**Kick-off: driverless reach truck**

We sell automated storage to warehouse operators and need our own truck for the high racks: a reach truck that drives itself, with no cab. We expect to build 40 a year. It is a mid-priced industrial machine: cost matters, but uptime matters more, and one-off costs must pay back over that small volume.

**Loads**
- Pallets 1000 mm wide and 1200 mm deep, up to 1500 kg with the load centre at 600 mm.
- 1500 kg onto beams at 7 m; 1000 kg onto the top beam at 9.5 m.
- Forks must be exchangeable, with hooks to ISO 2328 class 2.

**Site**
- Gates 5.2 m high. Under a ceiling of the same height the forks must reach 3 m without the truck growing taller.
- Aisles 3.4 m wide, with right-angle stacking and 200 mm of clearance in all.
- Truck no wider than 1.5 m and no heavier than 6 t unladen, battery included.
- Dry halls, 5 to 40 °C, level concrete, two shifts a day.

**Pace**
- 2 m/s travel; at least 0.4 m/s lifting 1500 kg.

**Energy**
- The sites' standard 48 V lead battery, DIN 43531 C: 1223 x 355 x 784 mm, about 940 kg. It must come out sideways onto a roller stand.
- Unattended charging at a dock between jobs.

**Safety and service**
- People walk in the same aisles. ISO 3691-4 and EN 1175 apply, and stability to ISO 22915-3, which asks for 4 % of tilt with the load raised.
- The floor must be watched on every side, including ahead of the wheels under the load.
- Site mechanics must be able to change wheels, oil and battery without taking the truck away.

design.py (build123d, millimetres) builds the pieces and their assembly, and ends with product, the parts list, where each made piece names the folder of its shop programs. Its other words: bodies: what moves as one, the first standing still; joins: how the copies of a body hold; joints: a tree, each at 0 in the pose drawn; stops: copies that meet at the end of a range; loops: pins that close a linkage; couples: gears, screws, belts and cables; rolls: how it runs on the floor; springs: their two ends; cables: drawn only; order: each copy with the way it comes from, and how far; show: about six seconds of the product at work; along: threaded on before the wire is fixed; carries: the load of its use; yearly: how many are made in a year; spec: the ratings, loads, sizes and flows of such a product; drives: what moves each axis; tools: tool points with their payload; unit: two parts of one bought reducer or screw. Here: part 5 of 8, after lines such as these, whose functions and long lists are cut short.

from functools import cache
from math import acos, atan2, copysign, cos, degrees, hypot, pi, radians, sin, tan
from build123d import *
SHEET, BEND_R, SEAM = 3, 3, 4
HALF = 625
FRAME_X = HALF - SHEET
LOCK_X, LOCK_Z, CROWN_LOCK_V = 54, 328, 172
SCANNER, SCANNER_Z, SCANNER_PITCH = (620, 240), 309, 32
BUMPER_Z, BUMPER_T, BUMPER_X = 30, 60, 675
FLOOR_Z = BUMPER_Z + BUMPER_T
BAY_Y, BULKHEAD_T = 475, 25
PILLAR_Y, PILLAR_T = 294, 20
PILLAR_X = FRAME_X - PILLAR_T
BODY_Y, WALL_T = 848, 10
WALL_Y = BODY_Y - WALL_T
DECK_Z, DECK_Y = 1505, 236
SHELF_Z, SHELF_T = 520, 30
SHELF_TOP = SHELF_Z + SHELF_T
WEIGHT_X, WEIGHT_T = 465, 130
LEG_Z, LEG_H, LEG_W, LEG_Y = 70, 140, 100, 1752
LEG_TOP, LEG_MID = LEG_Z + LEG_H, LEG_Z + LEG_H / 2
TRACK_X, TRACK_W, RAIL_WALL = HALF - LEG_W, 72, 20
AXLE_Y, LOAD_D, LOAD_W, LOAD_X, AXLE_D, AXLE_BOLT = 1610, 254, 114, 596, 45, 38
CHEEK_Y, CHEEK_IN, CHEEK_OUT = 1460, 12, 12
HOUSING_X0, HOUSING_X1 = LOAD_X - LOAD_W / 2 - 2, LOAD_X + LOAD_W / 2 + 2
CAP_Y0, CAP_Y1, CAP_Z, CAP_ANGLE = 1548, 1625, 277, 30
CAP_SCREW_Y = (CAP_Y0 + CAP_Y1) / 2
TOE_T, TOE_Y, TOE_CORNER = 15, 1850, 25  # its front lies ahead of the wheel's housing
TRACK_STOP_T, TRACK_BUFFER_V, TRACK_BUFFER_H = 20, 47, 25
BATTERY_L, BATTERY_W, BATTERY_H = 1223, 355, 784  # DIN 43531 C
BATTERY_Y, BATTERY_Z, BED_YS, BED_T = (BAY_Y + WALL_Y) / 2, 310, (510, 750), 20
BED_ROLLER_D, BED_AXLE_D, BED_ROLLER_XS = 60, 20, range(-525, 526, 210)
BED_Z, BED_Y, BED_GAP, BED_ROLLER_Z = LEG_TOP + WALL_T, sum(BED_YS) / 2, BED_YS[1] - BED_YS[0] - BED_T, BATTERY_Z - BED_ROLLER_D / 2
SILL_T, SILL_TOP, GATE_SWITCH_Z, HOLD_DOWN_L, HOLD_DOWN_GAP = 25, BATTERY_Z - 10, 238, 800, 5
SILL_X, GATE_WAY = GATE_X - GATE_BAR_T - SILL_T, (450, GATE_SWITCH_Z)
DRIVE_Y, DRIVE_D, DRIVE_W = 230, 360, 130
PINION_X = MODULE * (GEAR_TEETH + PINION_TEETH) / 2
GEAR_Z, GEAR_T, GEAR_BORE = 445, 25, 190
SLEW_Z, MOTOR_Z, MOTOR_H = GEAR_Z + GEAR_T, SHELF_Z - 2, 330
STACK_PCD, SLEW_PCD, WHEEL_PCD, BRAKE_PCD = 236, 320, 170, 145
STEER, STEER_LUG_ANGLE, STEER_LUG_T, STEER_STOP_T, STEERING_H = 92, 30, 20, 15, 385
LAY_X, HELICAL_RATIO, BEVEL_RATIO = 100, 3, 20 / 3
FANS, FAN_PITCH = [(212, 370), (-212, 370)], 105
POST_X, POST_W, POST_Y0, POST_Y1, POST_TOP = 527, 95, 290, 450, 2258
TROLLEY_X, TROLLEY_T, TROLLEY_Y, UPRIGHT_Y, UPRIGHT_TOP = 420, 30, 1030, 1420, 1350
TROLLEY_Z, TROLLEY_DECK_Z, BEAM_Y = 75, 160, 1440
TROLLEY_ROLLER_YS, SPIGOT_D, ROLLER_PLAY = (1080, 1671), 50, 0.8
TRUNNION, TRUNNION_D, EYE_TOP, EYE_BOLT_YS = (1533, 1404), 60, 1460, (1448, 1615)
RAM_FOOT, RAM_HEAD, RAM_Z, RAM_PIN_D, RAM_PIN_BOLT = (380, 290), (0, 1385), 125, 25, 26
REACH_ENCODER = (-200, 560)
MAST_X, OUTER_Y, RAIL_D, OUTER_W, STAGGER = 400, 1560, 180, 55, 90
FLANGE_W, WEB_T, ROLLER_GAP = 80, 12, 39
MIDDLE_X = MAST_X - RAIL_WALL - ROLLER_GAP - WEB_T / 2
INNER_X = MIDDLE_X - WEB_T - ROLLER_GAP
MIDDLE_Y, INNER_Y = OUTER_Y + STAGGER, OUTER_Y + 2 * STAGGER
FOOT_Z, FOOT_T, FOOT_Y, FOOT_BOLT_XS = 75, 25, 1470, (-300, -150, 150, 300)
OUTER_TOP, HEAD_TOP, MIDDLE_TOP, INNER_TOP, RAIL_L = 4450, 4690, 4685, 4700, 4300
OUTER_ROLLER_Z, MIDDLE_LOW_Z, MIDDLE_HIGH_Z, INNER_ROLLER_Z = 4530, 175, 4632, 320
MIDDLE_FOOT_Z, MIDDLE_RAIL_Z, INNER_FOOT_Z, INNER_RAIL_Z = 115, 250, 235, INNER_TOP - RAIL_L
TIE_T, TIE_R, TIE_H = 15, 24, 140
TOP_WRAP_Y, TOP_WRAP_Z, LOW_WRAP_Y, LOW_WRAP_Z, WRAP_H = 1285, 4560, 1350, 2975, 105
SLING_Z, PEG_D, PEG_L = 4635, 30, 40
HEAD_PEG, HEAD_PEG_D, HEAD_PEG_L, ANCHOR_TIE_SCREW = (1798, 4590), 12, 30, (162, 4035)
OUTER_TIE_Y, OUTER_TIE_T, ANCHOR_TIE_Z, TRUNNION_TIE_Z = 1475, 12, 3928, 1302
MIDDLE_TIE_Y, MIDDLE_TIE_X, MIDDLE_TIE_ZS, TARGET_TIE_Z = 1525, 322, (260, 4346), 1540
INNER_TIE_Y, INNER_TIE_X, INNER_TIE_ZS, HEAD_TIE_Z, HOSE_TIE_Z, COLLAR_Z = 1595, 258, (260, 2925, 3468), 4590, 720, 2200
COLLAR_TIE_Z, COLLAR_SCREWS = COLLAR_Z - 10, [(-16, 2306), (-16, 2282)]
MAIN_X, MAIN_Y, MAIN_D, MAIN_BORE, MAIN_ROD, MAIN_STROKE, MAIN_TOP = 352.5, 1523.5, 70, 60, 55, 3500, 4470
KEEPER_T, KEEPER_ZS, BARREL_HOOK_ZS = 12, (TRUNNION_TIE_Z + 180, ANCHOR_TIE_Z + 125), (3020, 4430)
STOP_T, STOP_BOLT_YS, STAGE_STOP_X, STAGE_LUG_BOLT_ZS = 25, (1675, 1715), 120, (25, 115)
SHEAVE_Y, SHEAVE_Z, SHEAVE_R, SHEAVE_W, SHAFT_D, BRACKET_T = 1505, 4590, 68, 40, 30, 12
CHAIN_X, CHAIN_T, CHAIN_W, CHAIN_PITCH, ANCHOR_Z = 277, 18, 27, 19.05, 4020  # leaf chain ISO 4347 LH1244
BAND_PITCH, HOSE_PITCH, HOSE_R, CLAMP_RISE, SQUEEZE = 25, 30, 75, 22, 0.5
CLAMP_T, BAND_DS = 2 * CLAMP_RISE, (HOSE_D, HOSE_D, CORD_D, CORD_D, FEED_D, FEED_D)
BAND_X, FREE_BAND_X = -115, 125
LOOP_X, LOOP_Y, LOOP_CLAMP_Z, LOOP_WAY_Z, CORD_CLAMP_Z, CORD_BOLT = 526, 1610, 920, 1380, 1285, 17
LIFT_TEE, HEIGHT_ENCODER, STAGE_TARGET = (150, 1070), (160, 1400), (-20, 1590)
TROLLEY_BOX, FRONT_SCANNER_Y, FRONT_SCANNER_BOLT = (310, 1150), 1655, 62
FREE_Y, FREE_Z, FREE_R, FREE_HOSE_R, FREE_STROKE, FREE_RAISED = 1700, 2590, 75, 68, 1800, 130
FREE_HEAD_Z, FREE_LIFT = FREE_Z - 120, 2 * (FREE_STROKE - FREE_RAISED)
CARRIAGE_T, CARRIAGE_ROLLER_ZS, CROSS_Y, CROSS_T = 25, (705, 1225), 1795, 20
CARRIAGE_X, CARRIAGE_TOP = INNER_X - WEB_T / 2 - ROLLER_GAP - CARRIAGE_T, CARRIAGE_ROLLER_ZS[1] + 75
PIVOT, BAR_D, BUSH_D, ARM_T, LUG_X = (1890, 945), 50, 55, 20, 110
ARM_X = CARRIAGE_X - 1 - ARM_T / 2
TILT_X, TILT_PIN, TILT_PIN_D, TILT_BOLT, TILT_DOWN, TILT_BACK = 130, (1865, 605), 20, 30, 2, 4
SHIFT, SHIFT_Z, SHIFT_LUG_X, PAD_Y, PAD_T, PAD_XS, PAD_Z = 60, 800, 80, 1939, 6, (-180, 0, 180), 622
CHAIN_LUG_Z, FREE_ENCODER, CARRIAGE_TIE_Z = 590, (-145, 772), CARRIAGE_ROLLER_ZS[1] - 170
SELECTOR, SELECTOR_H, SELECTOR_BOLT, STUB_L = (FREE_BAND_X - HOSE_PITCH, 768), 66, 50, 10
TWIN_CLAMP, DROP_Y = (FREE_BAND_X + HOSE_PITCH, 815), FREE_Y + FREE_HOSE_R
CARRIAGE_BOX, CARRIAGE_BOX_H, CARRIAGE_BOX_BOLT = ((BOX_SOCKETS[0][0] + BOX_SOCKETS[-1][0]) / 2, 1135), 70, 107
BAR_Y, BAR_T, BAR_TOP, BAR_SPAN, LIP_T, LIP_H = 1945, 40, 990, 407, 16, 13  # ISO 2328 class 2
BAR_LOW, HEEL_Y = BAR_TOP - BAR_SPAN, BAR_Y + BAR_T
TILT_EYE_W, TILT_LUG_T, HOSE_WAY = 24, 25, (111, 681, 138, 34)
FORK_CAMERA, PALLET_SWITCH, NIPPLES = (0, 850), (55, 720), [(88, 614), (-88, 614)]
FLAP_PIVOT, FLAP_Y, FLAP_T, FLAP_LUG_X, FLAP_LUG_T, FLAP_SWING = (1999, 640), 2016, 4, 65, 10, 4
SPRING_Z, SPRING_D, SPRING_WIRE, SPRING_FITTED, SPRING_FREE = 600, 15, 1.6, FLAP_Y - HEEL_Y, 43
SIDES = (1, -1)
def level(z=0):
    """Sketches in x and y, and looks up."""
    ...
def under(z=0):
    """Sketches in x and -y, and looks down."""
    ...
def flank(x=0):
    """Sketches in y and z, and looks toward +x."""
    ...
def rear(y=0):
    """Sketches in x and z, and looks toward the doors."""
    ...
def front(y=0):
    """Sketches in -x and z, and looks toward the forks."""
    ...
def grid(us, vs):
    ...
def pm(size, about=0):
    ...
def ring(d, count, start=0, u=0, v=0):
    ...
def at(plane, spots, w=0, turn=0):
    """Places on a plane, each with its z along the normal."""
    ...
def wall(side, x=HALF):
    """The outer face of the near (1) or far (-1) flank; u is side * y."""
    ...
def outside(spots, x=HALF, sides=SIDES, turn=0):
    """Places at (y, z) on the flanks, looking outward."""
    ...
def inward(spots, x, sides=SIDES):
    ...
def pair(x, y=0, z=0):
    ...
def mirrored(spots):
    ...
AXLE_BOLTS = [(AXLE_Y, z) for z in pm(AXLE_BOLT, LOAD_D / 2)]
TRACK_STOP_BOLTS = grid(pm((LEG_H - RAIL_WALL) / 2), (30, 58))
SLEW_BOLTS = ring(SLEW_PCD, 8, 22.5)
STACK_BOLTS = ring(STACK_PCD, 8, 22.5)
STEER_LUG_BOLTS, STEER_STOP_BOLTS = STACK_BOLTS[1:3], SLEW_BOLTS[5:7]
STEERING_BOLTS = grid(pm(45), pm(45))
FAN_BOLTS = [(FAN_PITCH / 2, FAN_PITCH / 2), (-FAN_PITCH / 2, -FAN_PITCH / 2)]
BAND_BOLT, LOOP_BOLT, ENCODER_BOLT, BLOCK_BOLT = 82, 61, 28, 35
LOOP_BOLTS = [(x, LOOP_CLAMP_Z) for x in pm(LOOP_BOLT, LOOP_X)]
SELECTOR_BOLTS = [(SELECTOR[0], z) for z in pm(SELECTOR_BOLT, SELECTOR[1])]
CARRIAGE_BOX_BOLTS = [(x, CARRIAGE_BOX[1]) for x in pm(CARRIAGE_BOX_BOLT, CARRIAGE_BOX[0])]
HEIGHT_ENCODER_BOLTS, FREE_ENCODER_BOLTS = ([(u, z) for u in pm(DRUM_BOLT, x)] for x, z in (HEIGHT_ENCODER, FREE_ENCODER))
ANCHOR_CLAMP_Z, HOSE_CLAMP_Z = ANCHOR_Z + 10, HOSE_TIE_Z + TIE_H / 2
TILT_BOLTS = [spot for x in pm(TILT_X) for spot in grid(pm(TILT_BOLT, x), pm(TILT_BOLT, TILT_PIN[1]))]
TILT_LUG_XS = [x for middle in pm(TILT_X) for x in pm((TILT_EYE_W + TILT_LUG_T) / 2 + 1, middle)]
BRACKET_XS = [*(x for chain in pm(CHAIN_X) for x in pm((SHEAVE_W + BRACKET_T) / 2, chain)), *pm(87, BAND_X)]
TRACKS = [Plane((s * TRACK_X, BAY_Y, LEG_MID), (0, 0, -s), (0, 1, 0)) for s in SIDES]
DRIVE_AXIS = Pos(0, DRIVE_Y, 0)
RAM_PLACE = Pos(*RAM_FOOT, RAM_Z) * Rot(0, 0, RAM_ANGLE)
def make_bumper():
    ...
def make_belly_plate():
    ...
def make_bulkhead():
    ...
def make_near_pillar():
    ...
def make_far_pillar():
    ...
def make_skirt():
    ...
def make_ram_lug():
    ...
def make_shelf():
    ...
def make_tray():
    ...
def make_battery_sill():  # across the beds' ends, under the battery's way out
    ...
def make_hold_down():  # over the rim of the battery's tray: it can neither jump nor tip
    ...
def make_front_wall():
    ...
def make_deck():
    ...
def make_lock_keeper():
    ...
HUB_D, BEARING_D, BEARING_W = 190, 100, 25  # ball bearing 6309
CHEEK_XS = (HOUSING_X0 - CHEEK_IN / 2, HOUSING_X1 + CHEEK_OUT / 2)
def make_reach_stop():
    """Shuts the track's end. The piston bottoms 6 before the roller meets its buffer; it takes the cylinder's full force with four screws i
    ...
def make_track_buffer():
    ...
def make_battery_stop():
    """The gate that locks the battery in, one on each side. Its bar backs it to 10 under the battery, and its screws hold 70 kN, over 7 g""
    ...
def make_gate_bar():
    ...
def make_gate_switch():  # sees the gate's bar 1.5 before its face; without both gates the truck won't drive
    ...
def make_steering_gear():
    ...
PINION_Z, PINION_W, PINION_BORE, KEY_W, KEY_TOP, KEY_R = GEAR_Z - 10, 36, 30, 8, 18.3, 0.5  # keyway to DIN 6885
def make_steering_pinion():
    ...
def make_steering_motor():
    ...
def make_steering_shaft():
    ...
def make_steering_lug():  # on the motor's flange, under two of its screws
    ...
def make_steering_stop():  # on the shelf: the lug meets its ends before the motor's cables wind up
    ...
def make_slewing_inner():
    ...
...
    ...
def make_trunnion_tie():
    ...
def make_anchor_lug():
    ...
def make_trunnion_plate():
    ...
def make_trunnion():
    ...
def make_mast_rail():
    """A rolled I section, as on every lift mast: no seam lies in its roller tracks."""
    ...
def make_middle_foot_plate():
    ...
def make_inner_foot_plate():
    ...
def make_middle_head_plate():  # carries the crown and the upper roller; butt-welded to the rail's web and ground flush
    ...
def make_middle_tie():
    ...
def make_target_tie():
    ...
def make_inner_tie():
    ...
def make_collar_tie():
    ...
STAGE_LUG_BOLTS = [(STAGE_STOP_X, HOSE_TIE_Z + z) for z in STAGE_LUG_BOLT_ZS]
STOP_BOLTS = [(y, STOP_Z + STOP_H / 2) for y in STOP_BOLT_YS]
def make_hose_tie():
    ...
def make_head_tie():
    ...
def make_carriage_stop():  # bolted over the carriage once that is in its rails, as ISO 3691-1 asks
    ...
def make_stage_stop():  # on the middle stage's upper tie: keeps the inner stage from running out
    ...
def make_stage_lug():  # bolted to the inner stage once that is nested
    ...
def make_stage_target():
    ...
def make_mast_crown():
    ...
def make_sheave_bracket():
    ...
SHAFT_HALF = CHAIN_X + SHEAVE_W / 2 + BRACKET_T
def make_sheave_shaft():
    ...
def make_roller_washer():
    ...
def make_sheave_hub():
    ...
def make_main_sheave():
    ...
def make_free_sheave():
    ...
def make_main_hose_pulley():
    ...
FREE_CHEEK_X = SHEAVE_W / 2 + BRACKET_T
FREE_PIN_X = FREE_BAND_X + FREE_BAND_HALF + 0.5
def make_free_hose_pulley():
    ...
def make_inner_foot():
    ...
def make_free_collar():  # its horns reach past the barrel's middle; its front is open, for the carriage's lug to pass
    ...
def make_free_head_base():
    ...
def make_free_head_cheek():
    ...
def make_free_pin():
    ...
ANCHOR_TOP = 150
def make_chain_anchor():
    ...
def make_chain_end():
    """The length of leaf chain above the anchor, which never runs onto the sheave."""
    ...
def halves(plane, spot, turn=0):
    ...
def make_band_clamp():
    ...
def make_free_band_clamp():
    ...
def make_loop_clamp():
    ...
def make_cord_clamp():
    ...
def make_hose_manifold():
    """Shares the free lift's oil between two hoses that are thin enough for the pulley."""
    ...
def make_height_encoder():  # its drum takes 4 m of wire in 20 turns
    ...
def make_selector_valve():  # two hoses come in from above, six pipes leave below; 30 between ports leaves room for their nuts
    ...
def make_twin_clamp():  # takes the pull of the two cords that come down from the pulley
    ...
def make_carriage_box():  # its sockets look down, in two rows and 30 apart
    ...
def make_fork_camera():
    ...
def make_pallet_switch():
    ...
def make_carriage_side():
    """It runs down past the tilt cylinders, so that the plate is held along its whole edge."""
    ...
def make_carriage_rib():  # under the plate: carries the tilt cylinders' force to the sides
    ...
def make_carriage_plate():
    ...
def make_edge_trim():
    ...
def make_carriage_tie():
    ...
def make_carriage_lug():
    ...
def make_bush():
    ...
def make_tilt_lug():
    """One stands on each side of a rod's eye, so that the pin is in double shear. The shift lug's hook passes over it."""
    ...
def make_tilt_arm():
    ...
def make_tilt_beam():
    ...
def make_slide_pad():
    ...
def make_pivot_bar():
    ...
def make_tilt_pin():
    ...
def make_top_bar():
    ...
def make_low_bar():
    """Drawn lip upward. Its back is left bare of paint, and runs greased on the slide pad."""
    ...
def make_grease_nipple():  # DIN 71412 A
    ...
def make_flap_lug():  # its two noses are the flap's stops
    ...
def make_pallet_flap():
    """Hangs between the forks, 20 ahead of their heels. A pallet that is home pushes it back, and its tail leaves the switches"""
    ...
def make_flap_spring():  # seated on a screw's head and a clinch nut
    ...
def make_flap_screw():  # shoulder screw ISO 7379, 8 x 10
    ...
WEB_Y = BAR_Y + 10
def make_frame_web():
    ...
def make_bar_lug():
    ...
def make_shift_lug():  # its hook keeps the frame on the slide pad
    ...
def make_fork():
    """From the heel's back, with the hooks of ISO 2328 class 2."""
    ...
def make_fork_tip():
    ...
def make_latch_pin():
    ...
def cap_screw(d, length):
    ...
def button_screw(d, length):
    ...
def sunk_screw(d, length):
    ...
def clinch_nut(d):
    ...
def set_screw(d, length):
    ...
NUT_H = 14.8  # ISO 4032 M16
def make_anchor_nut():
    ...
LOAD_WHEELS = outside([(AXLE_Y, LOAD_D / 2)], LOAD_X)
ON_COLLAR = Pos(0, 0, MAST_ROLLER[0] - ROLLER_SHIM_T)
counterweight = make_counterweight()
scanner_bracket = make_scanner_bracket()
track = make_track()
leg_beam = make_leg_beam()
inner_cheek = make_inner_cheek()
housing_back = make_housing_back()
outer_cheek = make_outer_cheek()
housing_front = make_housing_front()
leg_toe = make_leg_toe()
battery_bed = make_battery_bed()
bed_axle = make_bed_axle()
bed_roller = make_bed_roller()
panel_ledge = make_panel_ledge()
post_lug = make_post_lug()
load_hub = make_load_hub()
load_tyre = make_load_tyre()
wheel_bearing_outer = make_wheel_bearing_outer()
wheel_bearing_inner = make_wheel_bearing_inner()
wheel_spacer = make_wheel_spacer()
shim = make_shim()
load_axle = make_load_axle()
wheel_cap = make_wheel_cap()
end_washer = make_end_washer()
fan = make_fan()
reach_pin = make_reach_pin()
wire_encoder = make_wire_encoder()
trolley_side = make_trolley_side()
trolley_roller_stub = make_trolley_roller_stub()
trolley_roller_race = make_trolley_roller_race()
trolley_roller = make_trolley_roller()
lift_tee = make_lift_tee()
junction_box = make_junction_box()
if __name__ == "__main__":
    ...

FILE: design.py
    loop_clamp = make_loop_clamp()
    reach_stop = make_reach_stop()
    outer_rail = make_outer_rail()
    outer_head = make_outer_head()
    anchor_lug = make_anchor_lug()
    barrel_keeper = make_barrel_keeper()
    barrel_hook = make_barrel_hook()
    sling_peg = make_sling_peg()
    trunnion_plate = make_trunnion_plate()
    trunnion = make_trunnion()
    main_barrel = make_main_barrel()
    main_rod = make_main_rod()
    chain_anchor = make_chain_anchor()
    chain_end = make_chain_end()
    anchor_nut = make_anchor_nut()
    mast_rail = make_mast_rail()
    middle_foot_plate = make_middle_foot_plate()
    middle_head_plate = make_middle_head_plate()
    middle_tie = make_middle_tie()
    sheave_bracket = make_sheave_bracket()
    mast_roller_stub = make_mast_roller_stub()
    roller_shim = make_roller_shim()
    mast_roller_race = make_mast_roller_race()
    mast_roller = make_mast_roller()
    stage_target = make_stage_target()
    inner_foot_plate = make_inner_foot_plate()
    carriage_stop = make_carriage_stop()
    inner_tie = make_inner_tie()
    band_clamp = make_band_clamp()
    free_band_clamp = make_free_band_clamp()
    carriage_side = make_carriage_side()
    bush = make_bush()
    edge_trim = make_edge_trim()
    tilt_barrel = make_tilt_barrel()
    tilt_rod = make_tilt_rod()
    selector_valve = make_selector_valve()
    tilt_arm = make_tilt_arm()
    tilt_lug = make_tilt_lug()
    shift_barrel = make_shift_barrel()
    shift_rod = make_shift_rod()
    bar_lug = make_bar_lug()
    fork_camera = make_fork_camera()
    pallet_switch = make_pallet_switch()
    free_head_cheek = make_free_head_cheek()
    free_sheave_hub = make_sheave_hub()
    free_sheave = make_free_sheave()
    free_hose_pulley = make_free_hose_pulley()
    free_pin = make_free_pin()
    main_sheave_hub = make_sheave_hub()
    main_sheave = make_main_sheave()
    main_hose_pulley = make_main_hose_pulley()
    roller_washer = make_roller_washer()
    trunnion_eye = make_trunnion_eye()
    fork = make_fork()
    fork_tip = make_fork_tip()
    latch_pin = make_latch_pin()
    grease_nipple = make_grease_nipple()
    flap_lug = make_flap_lug()
    flap_screw = make_flap_screw()
    hose_manifold = make_hose_manifold()
    power_bush = make_power_bush()
    cord_bush = make_cord_bush()
    cable_bush = make_cable_bush()
    power_inverter = make_power_inverter()
    steering_inverter = make_steering_inverter()
    contactor = make_contactor()
    fuse = make_fuse()
    steering_fuse = make_steering_fuse()
    branch_fuses = make_branch_fuses()
    charge_contactor = make_charge_contactor()
    computer = make_computer()
    safety_controller = make_safety_controller()
    converter = make_converter()
    standoff = make_standoff()
    output_board = make_output_board()
    valve_bank = make_valve_bank()
    return_filter = make_return_filter()
    breather = make_breather()
    suction_pipe = make_suction_pipe()
    battery_plug = make_battery_plug()
    battery_stop = make_battery_stop()
    display = make_display()
    display_glass = make_display_glass()
    start_button = make_push_button()
    start_contacts = make_contact_block()
    reset_button = make_push_button()
    reset_contacts = make_contact_block()
    key_switch = make_key_switch()
    key_contacts = make_contact_block()
    stop_collar = make_stop_collar()
    stop_head = make_stop_head()
    stop_contacts = make_contact_block()
    spot_lamp = make_spot_lamp()
    lamp_base = make_lamp_base()
    lamp_lens = make_lamp_lens()
    antenna = make_antenna()
    pendant = make_pendant()
    side_sensor = make_side_sensor()
    sensor_guard = make_sensor_guard()
    scanner_body = make_scanner_body()
    scanner_window = make_scanner_window()
    door_buffer = make_door_buffer()
    battery_door = make_battery_door()
    hinge_pad = make_hinge_pad()
    hatch_strip = make_hatch_strip()
    lock_barrel = make_lock_barrel()
    lock_core = make_lock_core()
    lock_tongue = make_lock_tongue()
    hinge_leaf = make_hinge_moving()
    hinge_base = make_hinge_fixed()
    shroud_lid = make_shroud_lid()
    service_socket = make_service_socket()
    charging_block = make_charging_block()
    charging_pad = make_charging_pad()
    rating_plate = make_rating_plate()
    reflector = make_reflector()
    cord_clamp = make_cord_clamp()
    hinge_strip = make_hinge_strip()
    door_strip = make_door_strip()
    battery_sill = make_battery_sill()
    hold_down = make_hold_down()
    gate_bar = make_gate_bar()
    gate_switch = make_gate_switch()
    gauge_boss = make_gauge_boss()
    gauge_bolt = make_gauge_bolt()
    leg_scanner = make_leg_scanner()
    track_buffer = make_track_buffer()
    stay_lug = make_stay_lug()
    door_stay = make_door_stay()
    stay_screw = make_stay_screw()
    stay_washer = make_stay_washer()
    height_encoder = make_height_encoder()
    back_bush = make_back_bush()
    head_peg = make_head_peg()
    assembly = Compound(children=[
        Pos(0, 0, BUMPER_Z) * make_bumper(),  # Bumper-1
        Pos(0, 0, LEG_Z - BULKHEAD_T) * make_belly_plate(),  # Belly plate-1
        Pos(0, 0, FLOOR_Z) * make_skirt(),  # Skirt-1
        Pos(0, 0, TROLLEY_DECK_Z) * make_ram_lug(),  # Ram lug-1
        Pos(0, BAY_Y, 0) * make_bulkhead(),  # Bulkhead-1
        Pos(PILLAR_X + PILLAR_T / 2, 0, 0) * make_near_pillar(),  # Near pillar-1
        Pos(-PILLAR_X - PILLAR_T / 2, 0, 0) * make_far_pillar(),  # Far pillar-1
        *[place * counterweight for place in [Pos(0, 0, SHELF_Z - k * WEIGHT_T) * Rot(0, a, 0) for k, a in grid((1.5, 0.5), (0, 180))]],  # Counterweight
        *[Pos(0, 0, SCANNER_Z + WALL_T / 2) * Rot(0, a, 0) * scanner_bracket for a in (0, 180)],  # Scanner bracket
        Pos(0, 0, SHELF_Z) * make_shelf(),  # Shelf-1
        *[Location(plane) * track for plane in TRACKS],  # Track
        *[place * leg_beam for place in pair(HALF - LEG_W / 2, BAY_Y, LEG_MID)],  # Leg beam
        *[place * inner_cheek for place in pair(CHEEK_XS[0])],  # Inner cheek
        *[place * housing_back for place in pair(LOAD_X, CHEEK_Y)],  # Housing back
        *[place * outer_cheek for place in pair(CHEEK_XS[1])],  # Outer cheek
        *[place * housing_front for place in pair(LOAD_X, LEG_Y)],  # Housing front

        *[Pos(0, 0, LEG_Z + TOE_T / 2) * Rot(0, a, 0) * leg_toe for a in (0, 180)],  # Leg toe
        Pos(0, 0, LEG_TOP) * make_tray(),  # Tray-1
        *[Pos(0, y, BED_Z) * battery_bed for y in BED_YS],  # Battery bed
        *[place * battery_sill for place in pair(SILL_X + SILL_T / 2)],  # Battery sill
        *[place * gate_switch for place in outside([(BED_Y, GATE_SWITCH_Z)], SILL_X)],  # Gate switch
        *[Pos(0, y, BATTERY_Z + BATTERY_H + HOLD_DOWN_GAP) * Rot(0, 0, a) * hold_down for y, a in ((BAY_Y, 0), (WALL_Y, 180))],  # Hold down
        Pos(0, BODY_Y, 0) * make_front_wall(),  # Front wall-1
        *[place * panel_ledge for place in pair(FRAME_X - WALL_T / 2)],  # Panel ledge
        Pos(0, 0, DECK_Z - WALL_T) * make_deck(),  # Deck-1
        *[place * post_lug for place in pair(POST_X - SHEET - WALL_T / 2, 0, DECK_Z)],  # Post lug
        Pos(LOCK_X - 42, 0, 0) * make_lock_keeper(),  # Lock keeper-1
        *[place * bed_axle for place in at(rear(BED_Y), grid(BED_ROLLER_XS, [BED_ROLLER_Z]))],  # Bed axle
        *[place * bed_roller for place in at(rear(BED_Y), grid(BED_ROLLER_XS, [BED_ROLLER_Z]))],  # Bed roller
        LOAD_WHEELS[0] * load_hub,  # Load hub-1
        LOAD_WHEELS[0] * load_tyre,  # Load tyre-1
        LOAD_WHEELS[0] * Pos(0, 0, LOAD_W / 2 - BEARING_W) * wheel_bearing_outer,  # Wheel bearing outer-1
        LOAD_WHEELS[0] * Pos(0, 0, LOAD_W / 2 - BEARING_W) * wheel_bearing_inner,  # Wheel bearing inner-1
        LOAD_WHEELS[0] * Pos(0, 0, BEARING_W - LOAD_W / 2) * wheel_spacer,  # Wheel spacer-1
        LOAD_WHEELS[0] * Pos(0, 0, -LOAD_W / 2) * wheel_bearing_outer,  # Wheel bearing outer-2
        LOAD_WHEELS[0] * Pos(0, 0, -LOAD_W / 2) * wheel_bearing_inner,  # Wheel bearing inner-2
        *[LOAD_WHEELS[0] * Pos(0, 0, z - 1) * shim for z in pm(LOAD_W / 2 + 1)],  # Shim
        LOAD_WHEELS[1] * load_hub,  # Load hub-2
        LOAD_WHEELS[1] * load_tyre,  # Load tyre-2
        LOAD_WHEELS[1] * Pos(0, 0, LOAD_W / 2 - BEARING_W) * wheel_bearing_outer,  # Wheel bearing outer-3
        LOAD_WHEELS[1] * Pos(0, 0, LOAD_W / 2 - BEARING_W) * wheel_bearing_inner,  # Wheel bearing inner-3
        LOAD_WHEELS[1] * Pos(0, 0, BEARING_W - LOAD_W / 2) * wheel_spacer,  # Wheel spacer-2
        LOAD_WHEELS[1] * Pos(0, 0, -LOAD_W / 2) * wheel_bearing_outer,  # Wheel bearing outer-4
        LOAD_WHEELS[1] * Pos(0, 0, -LOAD_W / 2) * wheel_bearing_inner,  # Wheel bearing inner-4
        *[LOAD_WHEELS[1] * Pos(0, 0, z - 1) * shim for z in pm(LOAD_W / 2 + 1)],  # Shim
        *[place * load_axle for place in outside([(AXLE_Y, LOAD_D / 2)], HOUSING_X1 + CHEEK_OUT)],  # Load axle
        *[place * button_screw(10, 16) for place in outside(AXLE_BOLTS, HOUSING_X1 + CHEEK_OUT + 5)],  # Button screw M10x16
        *[place * wheel_cap for place in pair(sum(CHEEK_XS) / 2, 0, CAP_Z)],  # Wheel cap
        *[place * button_screw(6, 12) for place in at(level(CAP_Z + SHEET), mirrored([(x, CAP_SCREW_Y) for x in CHEEK_XS]))],  # Button screw M6x12
        DRIVE_AXIS * make_gearbox_housing(),  # Gearbox housing-1
        DRIVE_AXIS * make_gearbox_input(),  # Gearbox input-1
        DRIVE_AXIS * Pos(LAY_X, 0, 0) * make_gearbox_layshaft(),  # Gearbox layshaft-1
        DRIVE_AXIS * Location(AXLE) * make_gearbox_output(),  # Gearbox output-1
        DRIVE_AXIS * Location(AXLE) * make_drive_wheel(),  # Drive wheel-1
        *[DRIVE_AXIS * p * Rot(180, 0, 0) * cap_screw(12, 30) for p in at(AXLE, ring(WHEEL_PCD, 6), HUB_X - 15)],  # Screw M12x30
        DRIVE_AXIS * Pos(0, 0, GEAR_Z) * make_steering_gear(),  # Steering gear-1
        DRIVE_AXIS * Pos(0, 0, SLEW_Z) * make_slewing_inner(),  # Slewing inner-1
        DRIVE_AXIS * Pos(0, 0, SLEW_Z) * make_slewing_outer(),  # Slewing outer-1
        DRIVE_AXIS * Pos(0, 0, MOTOR_Z) * make_traction_stator(),  # Traction stator-1
        DRIVE_AXIS * Pos(0, 0, MOTOR_Z) * make_traction_rotor(),  # Traction rotor-1
        *[DRIVE_AXIS * place * cap_screw(10, 110) for place in at(level(MOTOR_Z + 20), [spot for spot in STACK_BOLTS if spot not in STEER_LUG_BOLTS])],  # Screw M10x110
        DRIVE_AXIS * Pos(0, 0, MOTOR_Z + 20) * make_steering_lug(),  # Steering lug-1
        *[DRIVE_AXIS * place * cap_screw(10, 130) for place in at(level(MOTOR_Z + 20 + STEER_LUG_T), STEER_LUG_BOLTS)],  # Screw M10x130
        DRIVE_AXIS * Pos(0, 0, MOTOR_Z + MOTOR_H) * make_brake_body(),  # Brake body-1
        DRIVE_AXIS * Pos(0, 0, MOTOR_Z + MOTOR_H) * make_brake_disc(),  # Brake disc-1
        *[place * cap_screw(8, 80) for place in at(level(MOTOR_Z + MOTOR_H + BRAKE_H), ring(BRAKE_PCD, 3, 30, 0, DRIVE_Y))],  # Screw M8x80
        DRIVE_AXIS * Pos(0, 0, MOTOR_Z + MOTOR_H + BRAKE_H) * make_motor_encoder(),  # Motor encoder-1
        *[place * cap_screw(4, 10) for place in at(level(MOTOR_Z + MOTOR_H + BRAKE_H + 3), [(x, DRIVE_Y) for x in pm(36)])],  # Screw M4x10
        *[DRIVE_AXIS * place * cap_screw(12, 55) for place in at(level(SHELF_TOP), [spot for spot in SLEW_BOLTS if spot not in STEER_STOP_BOLTS])],  # Screw M12x55
        DRIVE_AXIS * Pos(0, 0, SHELF_TOP) * make_steering_stop(),  # Steering stop-1
        *[DRIVE_AXIS * place * cap_screw(12, 70) for place in at(level(SHELF_TOP + STEER_STOP_T), STEER_STOP_BOLTS)],  # Screw M12x70
        Pos(PINION_X, DRIVE_Y, SHELF_TOP) * make_steering_motor(),  # Steering motor-1
        Pos(PINION_X, DRIVE_Y, SHELF_TOP) * make_steering_shaft(),  # Steering shaft-1
        Pos(PINION_X, DRIVE_Y, PINION_Z) * make_steering_pinion(),  # Steering pinion-1
        Pos(PINION_X, DRIVE_Y, PINION_Z - 4) * end_washer,  # End washer-1
        *[place * cap_screw(10, 20) for place in at(under(PINION_Z - 4), [(PINION_X, -DRIVE_Y)])],  # Screw M10x20
        *[place * cap_screw(8, 30) for place in at(level(SHELF_TOP + 12), [(PINION_X + x, DRIVE_Y + y) for x, y in STEERING_BOLTS])],  # Screw M8x30
        *[place * fan for place in at(level(SHELF_TOP), FANS)],  # Fan
        *[place * cap_screw(4, 45) for place in at(level(SHELF_TOP + 38), [(x + u, y + v) for x, y in FANS for u, v in FAN_BOLTS])],  # Screw M4x45
        RAM_PLACE * make_reach_barrel(),  # Reach barrel-1
        RAM_PLACE * make_reach_rod(),  # Reach rod-1
        Pos(*RAM_FOOT, TROLLEY_DECK_Z + 20) * reach_pin,  # Reach pin-1
        Pos(RAM_FOOT[0], RAM_FOOT[1] - RAM_PIN_BOLT, TROLLEY_DECK_Z + 26) * cap_screw(8, 20),  # Screw M8x20-1
        Pos(*REACH_ENCODER, LEG_Z) * wire_encoder,  # Wire encoder-1
        *[place * cap_screw(5, 16) for place in at(level(LEG_Z + 5), [(x, REACH_ENCODER[1]) for x in pm(ENCODER_BOLT, REACH_ENCODER[0])])],  # Screw M5x16
        Pos(0, BEAM_Y, 0) * make_trolley_beam(),  # Trolley beam-1
        Pos(0, 0, TROLLEY_Z) * make_trolley_lug(),  # Trolley lug-1
        Pos(0, 0, TROLLEY_DECK_Z) * make_trolley_deck(),  # Trolley deck-1
        *[place * trolley_side for place in pair(TROLLEY_X + TROLLEY_T / 2)],  # Trolley side
        Pos(0, BACK_Y, 0) * make_trolley_back(),  # Trolley back-1
        Pos(0, BACK_Y, 0) * make_back_band(),  # Back band-1
        *[place * back_bush for place in at(rear(BACK_Y - SHEET), mirrored([BACK_WAY]))],  # Back bush
        Pos(0, LOOP_Y - CLAMP_RISE, 0) * make_loop_bracket(),  # Loop bracket-1
        *[place * trolley_roller_stub for place in outside([(y, LEG_MID) for y in TROLLEY_ROLLER_YS], TROLLEY_X + TROLLEY_T)],  # Trolley roller stub
        *[place * trolley_roller_race for place in outside([(y, LEG_MID) for y in TROLLEY_ROLLER_YS], TROLLEY_X + TROLLEY_T)],  # Trolley roller race
        *[place * trolley_roller for place in outside([(y, LEG_MID) for y in TROLLEY_ROLLER_YS], TROLLEY_X + TROLLEY_T)],  # Trolley roller
        *[place * lift_tee for place in at(front(BACK_Y + BACK_T), [(-LIFT_TEE[0], LIFT_TEE[1])])],  # Lift tee
        *[place * cap_screw(6, 16) for place in at(front(BACK_Y + BACK_T + 6), [(-LIFT_TEE[0], z) for z in pm(BLOCK_BOLT, LIFT_TEE[1])])],  # Screw M6x16
        *[place * junction_box for place in at(front(BACK_Y + BACK_T), [(-TROLLEY_BOX[0], TROLLEY_BOX[1])])],  # Junction box
        *[place * cap_screw(6, 16) for place in at(front(BACK_Y + BACK_T + 6), [(-TROLLEY_BOX[0], z) for z in pm(BLOCK_BOLT, TROLLEY_BOX[1])])],  # Screw M6x16
        *[place * loop_clamp for place in halves(front(LOOP_Y - CLAMP_RISE), (-LOOP_X, LOOP_CLAMP_Z), 180)],  # Loop clamp
        *[place * cap_screw(6, 55) for place in at(front(LOOP_Y - CLAMP_RISE + CLAMP_T), [(-x, z) for x, z in LOOP_BOLTS])],  # Screw M6x55
        Pos(*RAM_HEAD, TROLLEY_DECK_Z + 20) * reach_pin,  # Reach pin-2
        Pos(RAM_HEAD[0], RAM_HEAD[1] - RAM_PIN_BOLT, TROLLEY_DECK_Z + 26) * cap_screw(8, 20),  # Screw M8x20-2
        *[Location(plane.offset(LEG_Y - BAY_Y)) * reach_stop for plane in TRACKS],  # Reach stop
        *[place * track_buffer for place in at(rear(LEG_Y), mirrored([(TRACK_X - TRACK_BUFFER_V, LEG_MID)]))],  # Track buffer
        *[place * cap_screw(10, 40) for plane in TRACKS for place in at(plane, TRACK_STOP_BOLTS, LEG_Y - BAY_Y + TRACK_STOP_T)],  # Screw M10x40
        Pos(0, 0, FOOT_Z) * make_mast_foot(),  # Mast foot-1
        *[Pos(s * MAST_X, OUTER_Y + RAIL_D / 2, MAST_Z) * Rot(0, 0, 90 * s) * outer_rail for s in SIDES],  # Outer rail
        *[place * outer_head for place in pair(MAST_X - RAIL_WALL / 2)],  # Outer head
        Pos(0, 0, MAST_Z) * make_base_tie(),  # Base tie-1
        Pos(0, 0, TRUNNION_TIE_Z) * make_trunnion_tie(),  # Trunnion tie-1
        Pos(0, 0, ANCHOR_TIE_Z) * make_anchor_tie(),  # Anchor tie-1
        *[place * anchor_lug for place in pair(CHAIN_X, OUTER_TIE_Y, ANCHOR_Z)],  # Anchor lug
        *[Pos(0, 0, z) * Rot(0, a, 0) * barrel_keeper for z, a in grid(KEEPER_ZS, (0, 180))],  # Barrel keeper
        *[Pos(0, 0, z) * Rot(0, a, 0) * barrel_hook for z, a in grid(BARREL_HOOK_ZS, (0, 180))],  # Barrel hook
        Pos(0, 0, LOW_WRAP_Z) * make_low_wrap(),  # Low wrap-1
        Pos(0, 0, TOP_WRAP_Z) * make_top_wrap(),  # Top wrap-1
        *[place * sling_peg for place in outside([(OUTER_Y, SLING_Z)], MAST_X + TIE_T)],  # Sling peg
        *[place * head_peg for place in outside([HEAD_PEG], MAST_X + TIE_T)],  # Head peg
        *[place * cap_screw(16, 20) for place in at(rear(OUTER_TIE_Y), [ANCHOR_TIE_SCREW])],  # Screw M16x20
        *[place * trunnion_plate for place in pair(MAST_X + TIE_T / 2)],  # Trunnion plate
        *[place * trunnion for place in outside([TRUNNION], MAST_X)],  # Trunnion
        Pos(0, FRONT_SCANNER_Y, MAST_Z) * make_front_scanner(),  # Front scanner-1
        *[place * cap_screw(6, 16) for place in at(level(MAST_Z + 6), [(x, FRONT_SCANNER_Y) for x in pm(FRONT_SCANNER_BOLT)])],  # Screw M6x16
        *[place * main_barrel for place in pair(MAIN_X, MAIN_Y, MAST_Z)],  # Main barrel
        *[place * main_rod for place in pair(MAIN_X, MAIN_Y, MAST_Z)],  # Main rod
        *[place * set_screw(10, 25) for place in outside([(MAIN_Y, FOOT_Z + FOOT_T / 2)], MAIN_X + 15 + 25)],  # Set screw M10x25
        Pos(CHAIN_X, SHEAVE_Y - SHEAVE_R, ANCHOR_Z) * chain_anchor,  # Chain anchor-1
        *[p * Pos(0, 0, ANCHOR_TOP) * chain_end for p in [Pos(CHAIN_X, SHEAVE_Y - SHEAVE_R, ANCHOR_Z)]],  # Chain end
        *[p * Pos(0, 0, 20) * anchor_nut for p in [Pos(CHAIN_X, SHEAVE_Y - SHEAVE_R, ANCHOR_Z)]],  # Anchor nut
        *[p * Pos(0, 0, -NUT_H) * anchor_nut for p in [Pos(CHAIN_X, SHEAVE_Y - SHEAVE_R, ANCHOR_Z)]],  # Anchor nut
        *[p * Pos(0, 0, -2 * NUT_H) * anchor_nut for p in [Pos(CHAIN_X, SHEAVE_Y - SHEAVE_R, ANCHOR_Z)]],  # Anchor nut
        Pos(-CHAIN_X, SHEAVE_Y - SHEAVE_R, ANCHOR_Z) * chain_anchor,  # Chain anchor-2
        *[p * Pos(0, 0, ANCHOR_TOP) * chain_end for p in [Pos(-CHAIN_X, SHEAVE_Y - SHEAVE_R, ANCHOR_Z)]],  # Chain end
        *[p * Pos(0, 0, 20) * anchor_nut for p in [Pos(-CHAIN_X, SHEAVE_Y - SHEAVE_R, ANCHOR_Z)]],  # Anchor nut
        *[p * Pos(0, 0, -NUT_H) * anchor_nut for p in [Pos(-CHAIN_X, SHEAVE_Y - SHEAVE_R, ANCHOR_Z)]],  # Anchor nut
        *[p * Pos(0, 0, -2 * NUT_H) * anchor_nut for p in [Pos(-CHAIN_X, SHEAVE_Y - SHEAVE_R, ANCHOR_Z)]],  # Anchor nut
        *[place * mast_rail for place in pair(MIDDLE_X, MIDDLE_Y, MIDDLE_RAIL_Z)],  # Mast rail
        *[place * middle_foot_plate for place in pair(MIDDLE_X)],  # Middle foot plate
        *[place * middle_head_plate for place in pair(MIDDLE_X)],  # Middle head plate
        *[Pos(0, 0, z) * middle_tie for z in MIDDLE_TIE_ZS],  # Middle tie
        Pos(0, 0, TARGET_TIE_Z) * make_target_tie(),  # Target tie-1
        Pos(STAGE_STOP_X, 0, HOSE_TIE_Z + TIE_H + MAIN_STROKE) * make_stage_stop(),  # Stage stop-1
        *[Pos(x, 0, 0) * sheave_bracket for x in BRACKET_XS],  # Sheave bracket
        Pos(0, 0, MIDDLE_TOP) * make_mast_crown(),  # Mast crown-1
        *[place * mast_roller_stub for place in outside([(MIDDLE_Y, MIDDLE_LOW_Z)], MIDDLE_X + WEB_T / 2)],  # Mast roller stub
        *[place * ON_COLLAR * roller_shim for place in outside([(MIDDLE_Y, MIDDLE_LOW_Z)], MIDDLE_X + WEB_T / 2)],  # Roller shim
        *[place * mast_roller_race for place in outside([(MIDDLE_Y, MIDDLE_LOW_Z)], MIDDLE_X + WEB_T / 2)],  # Mast roller race
        *[place * mast_roller for place in outside([(MIDDLE_Y, MIDDLE_LOW_Z)], MIDDLE_X + WEB_T / 2)],  # Mast roller
        *[place * stage_target for place in at(rear(MIDDLE_TIE_Y), [STAGE_TARGET])],  # Stage target
        *[place * button_screw(8, 20) for place in at(rear(MIDDLE_TIE_Y - 6), [(x, STAGE_TARGET[1]) for x in pm(60, STAGE_TARGET[0])])],  # Button screw M8x20
        Pos(0, 0, INNER_FOOT_Z) * make_inner_foot(),  # Inner foot-1
        *[place * inner_foot_plate for place in pair(INNER_X)],  # Inner foot plate
        *[place * mast_rail for place in pair(INNER_X, INNER_Y, INNER_RAIL_Z)],  # Mast rail
        Pos(0, 0, HEAD_TIE_Z) * make_head_tie(),  # Head tie-1
        *[Pos(0, 0, z) * inner_tie for z in INNER_TIE_ZS],  # Inner tie
        Pos(0, 0, HOSE_TIE_Z) * make_hose_tie(),  # Hose tie-1
        Pos(STAGE_STOP_X, INNER_TIE_Y, HOSE_TIE_Z) * make_stage_lug(),  # Stage lug-1
        *[place * cap_screw(16, 40) for place in at(rear(INNER_TIE_Y - STOP_T), STAGE_LUG_BOLTS)],  # Screw M16x40
        *[place * carriage_stop for place in pair(INNER_TIE_X - TIE_T - STOP_T / 2)],  # Carriage stop
        *[place * cap_screw(16, 40) for place in inward(STOP_BOLTS, INNER_TIE_X - TIE_T - STOP_T)],  # Screw M16x40
        Pos(0, 0, COLLAR_TIE_Z) * make_collar_tie(),  # Collar tie-1
        *[place * button_screw(6, 10) for place in at(rear(INNER_TIE_Y), COLLAR_SCREWS)],  # Button screw M6x10
        Pos(0, 0, COLLAR_Z) * make_free_collar(),  # Free collar-1
        *[place * mast_roller_stub for place in outside([(INNER_Y, INNER_ROLLER_Z)], INNER_X + WEB_T / 2)],  # Mast roller stub
        *[place * ON_COLLAR * roller_shim for place in outside([(INNER_Y, INNER_ROLLER_Z)], INNER_X + WEB_T / 2)],  # Roller shim
        *[place * mast_roller_race for place in outside([(INNER_Y, INNER_ROLLER_Z)], INNER_X + WEB_T / 2)],  # Mast roller race
        *[place * mast_roller for place in outside([(INNER_Y, INNER_ROLLER_Z)], INNER_X + WEB_T / 2)],  # Mast roller
        *[place * band_clamp for place in halves(rear(INNER_TIE_Y), (BAND_X, HOSE_CLAMP_Z))],  # Band clamp
        *[place * cap_screw(6, 55) for place in at(rear(INNER_TIE_Y - CLAMP_T), [(x, HOSE_CLAMP_Z) for x in pm(BAND_BOLT, BAND_X)])],  # Screw M6x55
        *[place * free_band_clamp for place in halves(front(INNER_TIE_Y + TIE_T), (-FREE_BAND_X, HOSE_CLAMP_Z), 180)],  # Free band clamp
        *[place * cap_screw(6, 55) for place in at(front(INNER_TIE_Y + TIE_T + CLAMP_T), [(-x, HOSE_CLAMP_Z) for x in pm(BAND_BOLT, FREE_BAND_X)])],  # Screw M6x55
        Pos(0, FREE_Y, FREE_FOOT_Z) * make_free_barrel(),  # Free barrel-1
        Pos(0, FREE_Y, FREE_FOOT_Z) * make_free_rod(),  # Free rod-1
        Pos(0, FREE_Y, FREE_FOOT_Z) * Location(FREE_PORT) * make_port_valve(),  # Port valve-1
        *[place * cap_screw(16, 50) for place in at(under(INNER_FOOT_Z), [(0, -FREE_Y)])],  # Screw M16x50
        Pos(0, FREE_Y - FREE_R, COLLAR_Z) * chain_anchor,  # Chain anchor-3
        *[p * Pos(0, 0, 20) * anchor_nut for p in [Pos(0, FREE_Y - FREE_R, COLLAR_Z)]],  # Anchor nut
        *[p * Pos(0, 0, -NUT_H) * anchor_nut for p in [Pos(0, FREE_Y - FREE_R, COLLAR_Z)]],  # Anchor nut
        *[p * Pos(0, 0, -2 * NUT_H) * anchor_nut for p in [Pos(0, FREE_Y - FREE_R, COLLAR_Z)]],  # Anchor nut
        Pos(CHAIN_X, SHEAVE_Y + SHEAVE_R, INNER_FOOT_Z) * chain_anchor,  # Chain anchor-4
        *[p * Pos(0, 0, FOOT_T) * anchor_nut for p in [Pos(CHAIN_X, SHEAVE_Y + SHEAVE_R, INNER_FOOT_Z)]],  # Anchor nut
        *[p * Pos(0, 0, -NUT_H) * anchor_nut for p in [Pos(CHAIN_X, SHEAVE_Y + SHEAVE_R, INNER_FOOT_Z)]],  # Anchor nut
        *[p * Pos(0, 0, -2 * NUT_H) * anchor_nut for p in [Pos(CHAIN_X, SHEAVE_Y + SHEAVE_R, INNER_FOOT_Z)]],  # Anchor nut
        Pos(-CHAIN_X, SHEAVE_Y + SHEAVE_R, INNER_FOOT_Z) * chain_anchor,  # Chain anchor-5
        *[p * Pos(0, 0, FOOT_T) * anchor_nut for p in [Pos(-CHAIN_X, SHEAVE_Y + SHEAVE_R, INNER_FOOT_Z)]],  # Anchor nut
        *[p * Pos(0, 0, -NUT_H) * anchor_nut for p in [Pos(-CHAIN_X, SHEAVE_Y + SHEAVE_R, INNER_FOOT_Z)]],  # Anchor nut
        *[p * Pos(0, 0, -2 * NUT_H) * anchor_nut for p in [Pos(-CHAIN_X, SHEAVE_Y + SHEAVE_R, INNER_FOOT_Z)]],  # Anchor nut
        Pos(0, CROSS_Y, 0) * make_carriage_plate(),  # Carriage plate-1
        *[place * carriage_side for place in pair(CARRIAGE_X + CARRIAGE_T / 2)],  # Carriage side
        make_carriage_rib(),  # Carriage rib-1
        Pos(0, CROSS_Y, CARRIAGE_TIE_Z) * make_carriage_tie(),  # Carriage tie-1
        Pos(0, CROSS_Y, CHAIN_LUG_Z) * make_carriage_lug(),  # Carriage lug-1
        *[place * mast_roller_stub for place in outside([(INNER_Y + STAGGER, z) for z in CARRIAGE_ROLLER_ZS], CARRIAGE_X + CARRIAGE_T)],  # Mast roller stub
        *[place * ON_COLLAR * roller_shim for place in outside([(INNER_Y + STAGGER, z) for z in CARRIAGE_ROLLER_ZS], CARRIAGE_X + CARRIAGE_T)],  # Roller shim
        *[place * mast_roller_race for place in outside([(INNER_Y + STAGGER, z) for z in CARRIAGE_ROLLER_ZS], CARRIAGE_X + CARRIAGE_T)],  # Mast roller race
        *[place * mast_roller for place in outside([(INNER_Y + STAGGER, z) for z in CARRIAGE_ROLLER_ZS], CARRIAGE_X + CARRIAGE_T)],  # Mast roller
        *[place * bush for place in outside([PIVOT], CARRIAGE_X)],  # Bush
        *[place * edge_trim for place in at(front(CROSS_Y + CROSS_T), [(x, HOSE_WAY[1]) for x in pm(HOSE_WAY[0])])],  # Edge trim
        Pos(0, FREE_Y + FREE_R, CHAIN_LUG_Z) * chain_anchor,  # Chain anchor-6
        *[p * Pos(0, 0, 20) * anchor_nut for p in [Pos(0, FREE_Y + FREE_R, CHAIN_LUG_Z)]],  # Anchor nut
        *[p * Pos(0, 0, -NUT_H) * anchor_nut for p in [Pos(0, FREE_Y + FREE_R, CHAIN_LUG_Z)]],  # Anchor nut
        *[p * Pos(0, 0, -2 * NUT_H) * anchor_nut for p in [Pos(0, FREE_Y + FREE_R, CHAIN_LUG_Z)]],  # Anchor nut
        *[place * tilt_barrel for place in at(front(CROSS_Y), [(x, TILT_PIN[1]) for x in pm(TILT_X)])],  # Tilt barrel
        *[place * tilt_rod for place in at(front(CROSS_Y), [(x, TILT_PIN[1]) for x in pm(TILT_X)])],  # Tilt rod
        *[place * cap_screw(10, 30) for place in at(rear(CROSS_Y - 14), TILT_BOLTS)],  # Screw M10x30
        *[place * selector_valve for place in at(rear(CROSS_Y), [SELECTOR])],  # Selector valve
        *[place * cap_screw(6, 16) for place in at(rear(CROSS_Y), SELECTOR_BOLTS, 6)],  # Screw M6x16
        at(rear(CROSS_Y), [TWIN_CLAMP])[0] * make_twin_clamp(),  # Twin clamp-1
        at(front(CROSS_Y + CROSS_T), [(-CARRIAGE_BOX[0], CARRIAGE_BOX[1])])[0] * make_carriage_box(),  # Carriage box-1
        *[place * cap_screw(6, 16) for place in at(front(CROSS_Y + CROSS_T), [(-x, z) for x, z in CARRIAGE_BOX_BOLTS], 6)],  # Screw M6x16
        *[place * height_encoder for place in at(rear(CROSS_Y), [FREE_ENCODER], turn=180)],  # Height encoder
        *[place * cap_screw(5, 16) for place in at(rear(CROSS_Y - 5), FREE_ENCODER_BOLTS)],  # Screw M5x16
        Pos(0, PAD_Y, PAD_Z) * make_tilt_beam(),  # Tilt beam-1
        *[place * tilt_arm for place in pair(ARM_X)],  # Tilt arm
        *[Pos(x, 0, 0) * tilt_lug for x in TILT_LUG_XS],  # Tilt lug
        Pos(0, PAD_Y, PAD_Z) * make_slide_pad(),  # Slide pad-1
        *[place * cap_screw(5, 25) for place in at(rear(PAD_Y - 20), [(x, PAD_Z) for x in PAD_XS])],  # Screw M5x25

        *[place * shift_barrel for place in at(flank(SHIFT_FOOT_X), [(PIVOT[0], SHIFT_Z)])],  # Shift barrel
        *[place * shift_rod for place in at(flank(SHIFT_FOOT_X), [(PIVOT[0], SHIFT_Z)])],  # Shift rod
        *[place * cap_screw(12, 40) for place in outside([(PIVOT[0], SHIFT_Z)], ARM_X + ARM_T / 2, [-1])],  # Screw M12x40
        Pos(0, *TILT_PIN) * make_tilt_pin(),  # Tilt pin-1
        *[place * set_screw(8, 10) for place in at(under(TILT_PIN[1] - 20), [(x, -TILT_PIN[0]) for x in pm(TILT_X)])],  # Set screw M8x10
        Pos(0, WEB_Y, 0) * make_frame_web(),  # Frame web-1
        Pos(0, BAR_Y, BAR_TOP) * make_top_bar(),  # Top bar-1
        Pos(0, BAR_Y, BAR_LOW) * Rot(0, 180, 0) * make_low_bar(),  # Low bar-1
        *[place * bar_lug for place in pair(LUG_X)],  # Bar lug
        Pos(SHIFT_LUG_X, 0, 0) * make_shift_lug(),  # Shift lug-1
        *[place * flap_lug for place in pair(FLAP_LUG_X)],  # Flap lug
        *[place * grease_nipple for place in at(front(HEEL_Y), NIPPLES)],  # Grease nipple
        make_pallet_flap(),  # Pallet flap-1
        *[place * clinch_nut(6) for place in at(rear(FLAP_Y), [(0, SPRING_Z)])],  # Clinch nut M6
        *[place * cap_screw(6, 12) for place in at(front(HEEL_Y), [(0, SPRING_Z)])],  # Screw M6x12
        at(front(HEEL_Y), [(0, SPRING_Z)])[0] * make_flap_spring(),  # Flap spring-1
        *[place * flap_screw for place in outside([FLAP_PIVOT], FLAP_LUG_X + FLAP_LUG_T / 2)],  # Flap screw
        *[place * bush for place in outside([PIVOT], LUG_X - CARRIAGE_T / 2)],  # Bush
        *[place * fork_camera for place in at(front(WEB_Y + 20), [FORK_CAMERA])],  # Fork camera
        *[place * cap_screw(6, 16) for place in at(front(WEB_Y + 20), [(u, z) for u, v in [FORK_CAMERA] for z in pm(BLOCK_BOLT, v)], 6)],  # Screw M6x16
        *[place * pallet_switch for place in at(front(WEB_Y + 20), mirrored([PALLET_SWITCH]))],  # Pallet switch
        *[place * cap_screw(6, 16) for place in at(front(WEB_Y + 20), [(u, z) for u, v in mirrored([PALLET_SWITCH]) for z in pm(BLOCK_BOLT, v)], 6)],  # Screw M6x16
        Pos(0, *PIVOT) * make_pivot_bar(),  # Pivot bar-1
        *[place * set_screw(10, 20) for place in pair(ARM_X, PIVOT[0], PIVOT[1] + BAR_D / 2 + 20)],  # Set screw M10x20
        *[place * cap_screw(12, 40) for place in at(flank(SHIFT_LUG_X + 20), [(PIVOT[0], SHIFT_Z)])],  # Screw M12x40
        Pos(0, FREE_Y, FREE_HEAD_Z) * make_free_head_base(),  # Free head base-1
        *[place * free_head_cheek for place in pair(FREE_CHEEK_X - BRACKET_T / 2, FREE_Y, FREE_Z)],  # Free head cheek
        Pos(0, FREE_Y, FREE_HEAD_Z + 20) * cap_screw(16, 45),  # Screw M16x45-1
        *[place * free_sheave_hub for place in at(flank(), [(FREE_Y, FREE_Z)])],  # Free sheave hub
        *[place * free_sheave for place in at(flank(), [(FREE_Y, FREE_Z)])],  # Free sheave
        *[place * free_hose_pulley for place in at(flank(FREE_BAND_X), [(FREE_Y, FREE_Z)])],  # Free hose pulley
        *[place * free_pin for place in at(flank(FREE_PIN_X), [(FREE_Y, FREE_Z)])],  # Free pin
        *[place * end_washer for place in at(wall(-1, FREE_CHEEK_X), [(-FREE_Y, FREE_Z)])],  # End washer
        *[place * cap_screw(10, 20) for place in at(wall(-1, FREE_CHEEK_X + 4), [(-FREE_Y, FREE_Z)])],  # Screw M10x20
        *[place * main_sheave_hub for place in at(flank(), [(SHEAVE_Y, SHEAVE_Z)], CHAIN_X) + at(flank(), [(SHEAVE_Y, SHEAVE_Z)], -CHAIN_X)],  # Main sheave hub
        *[place * main_sheave for place in at(flank(), [(SHEAVE_Y, SHEAVE_Z)], CHAIN_X) + at(flank(), [(SHEAVE_Y, SHEAVE_Z)], -CHAIN_X)],  # Main sheave
        *[place * main_hose_pulley for place in at(flank(BAND_X), [(SHEAVE_Y, SHEAVE_Z)])],  # Main hose pulley
        Pos(0, SHEAVE_Y, SHEAVE_Z) * make_sheave_shaft(),  # Sheave shaft-1
        *[place * end_washer for place in outside([(SHEAVE_Y, SHEAVE_Z)], SHAFT_HALF)],  # End washer
        *[place * button_screw(10, 20) for place in outside([(SHEAVE_Y, SHEAVE_Z)], SHAFT_HALF + 4)],  # Button screw M10x20
        *[place * sunk_screw(16, 45) for place in pair(MAIN_X, MAIN_Y, MIDDLE_TOP + 20)],  # Sunk screw M16x45
        *[place * mast_roller_stub for place in inward([(INNER_Y, OUTER_ROLLER_Z)], MAST_X - RAIL_WALL, [1])],  # Mast roller stub
        *[place * ON_COLLAR * roller_shim for place in inward([(INNER_Y, OUTER_ROLLER_Z)], MAST_X - RAIL_WALL, [1])],  # Roller shim
        *[place * mast_roller_race for place in inward([(INNER_Y, OUTER_ROLLER_Z)], MAST_X - RAIL_WALL, [1])],  # Mast roller race
        *[place * mast_roller for place in inward([(INNER_Y, OUTER_ROLLER_Z)], MAST_X - RAIL_WALL, [1])],  # Mast roller
        *[place * mast_roller_stub for place in inward([(INNER_Y, OUTER_ROLLER_Z)], MAST_X - RAIL_WALL, [-1])],  # Mast roller stub
        *[place * ON_COLLAR * roller_shim for place in inward([(INNER_Y, OUTER_ROLLER_Z)], MAST_X - RAIL_WALL, [-1])],  # Roller shim
        *[place * mast_roller_race for place in inward([(INNER_Y, OUTER_ROLLER_Z)], MAST_X - RAIL_WALL, [-1])],  # Mast roller race
        *[place * mast_roller for place in inward([(INNER_Y, OUTER_ROLLER_Z)], MAST_X - RAIL_WALL, [-1])],  # Mast roller
        *[place * cap_screw(16, 45) for place in outside([(INNER_Y, OUTER_ROLLER_Z)], MAST_X + TIE_T)],  # Screw M16x45
        *[place * mast_roller_stub for place in inward([(MIDDLE_Y + RAIL_D, MIDDLE_HIGH_Z)], MIDDLE_X - WEB_T / 2, [1])],  # Mast roller stub
        *[place * ON_COLLAR * roller_shim for place in inward([(MIDDLE_Y + RAIL_D, MIDDLE_HIGH_Z)], MIDDLE_X - WEB_T / 2, [1])],  # Roller shim
        *[place * mast_roller_race for place in inward([(MIDDLE_Y + RAIL_D, MIDDLE_HIGH_Z)], MIDDLE_X - WEB_T / 2, [1])],  # Mast roller race
        *[place * mast_roller for place in inward([(MIDDLE_Y + RAIL_D, MIDDLE_HIGH_Z)], MIDDLE_X - WEB_T / 2, [1])],  # Mast roller
        *[place * mast_roller_stub for place in inward([(MIDDLE_Y + RAIL_D, MIDDLE_HIGH_Z)], MIDDLE_X - WEB_T / 2, [-1])],  # Mast roller stub
        *[place * ON_COLLAR * roller_shim for place in inward([(MIDDLE_Y + RAIL_D, MIDDLE_HIGH_Z)], MIDDLE_X - WEB_T / 2, [-1])],  # Roller shim
        *[place * mast_roller_race for place in inward([(MIDDLE_Y + RAIL_D, MIDDLE_HIGH_Z)], MIDDLE_X - WEB_T / 2, [-1])],  # Mast roller race
        *[place * mast_roller for place in inward([(MIDDLE_Y + RAIL_D, MIDDLE_HIGH_Z)], MIDDLE_X - WEB_T / 2, [-1])],  # Mast roller
        *[place * roller_washer for place in outside([(MIDDLE_Y + RAIL_D, MIDDLE_HIGH_Z)], MIDDLE_X + WEB_T / 2)],  # Roller washer
        *[place * cap_screw(16, 30) for place in outside([(MIDDLE_Y + RAIL_D, MIDDLE_HIGH_Z)], MIDDLE_X + WEB_T / 2 + 8)],  # Screw M16x30
        *[place * band_clamp for place in halves(rear(OUTER_TIE_Y), (BAND_X, ANCHOR_CLAMP_Z))],  # Band clamp
        *[place * cap_screw(6, 55) for place in at(rear(OUTER_TIE_Y - CLAMP_T), [(x, ANCHOR_CLAMP_Z) for x in pm(BAND_BOLT, BAND_X)])],  # Screw M6x55
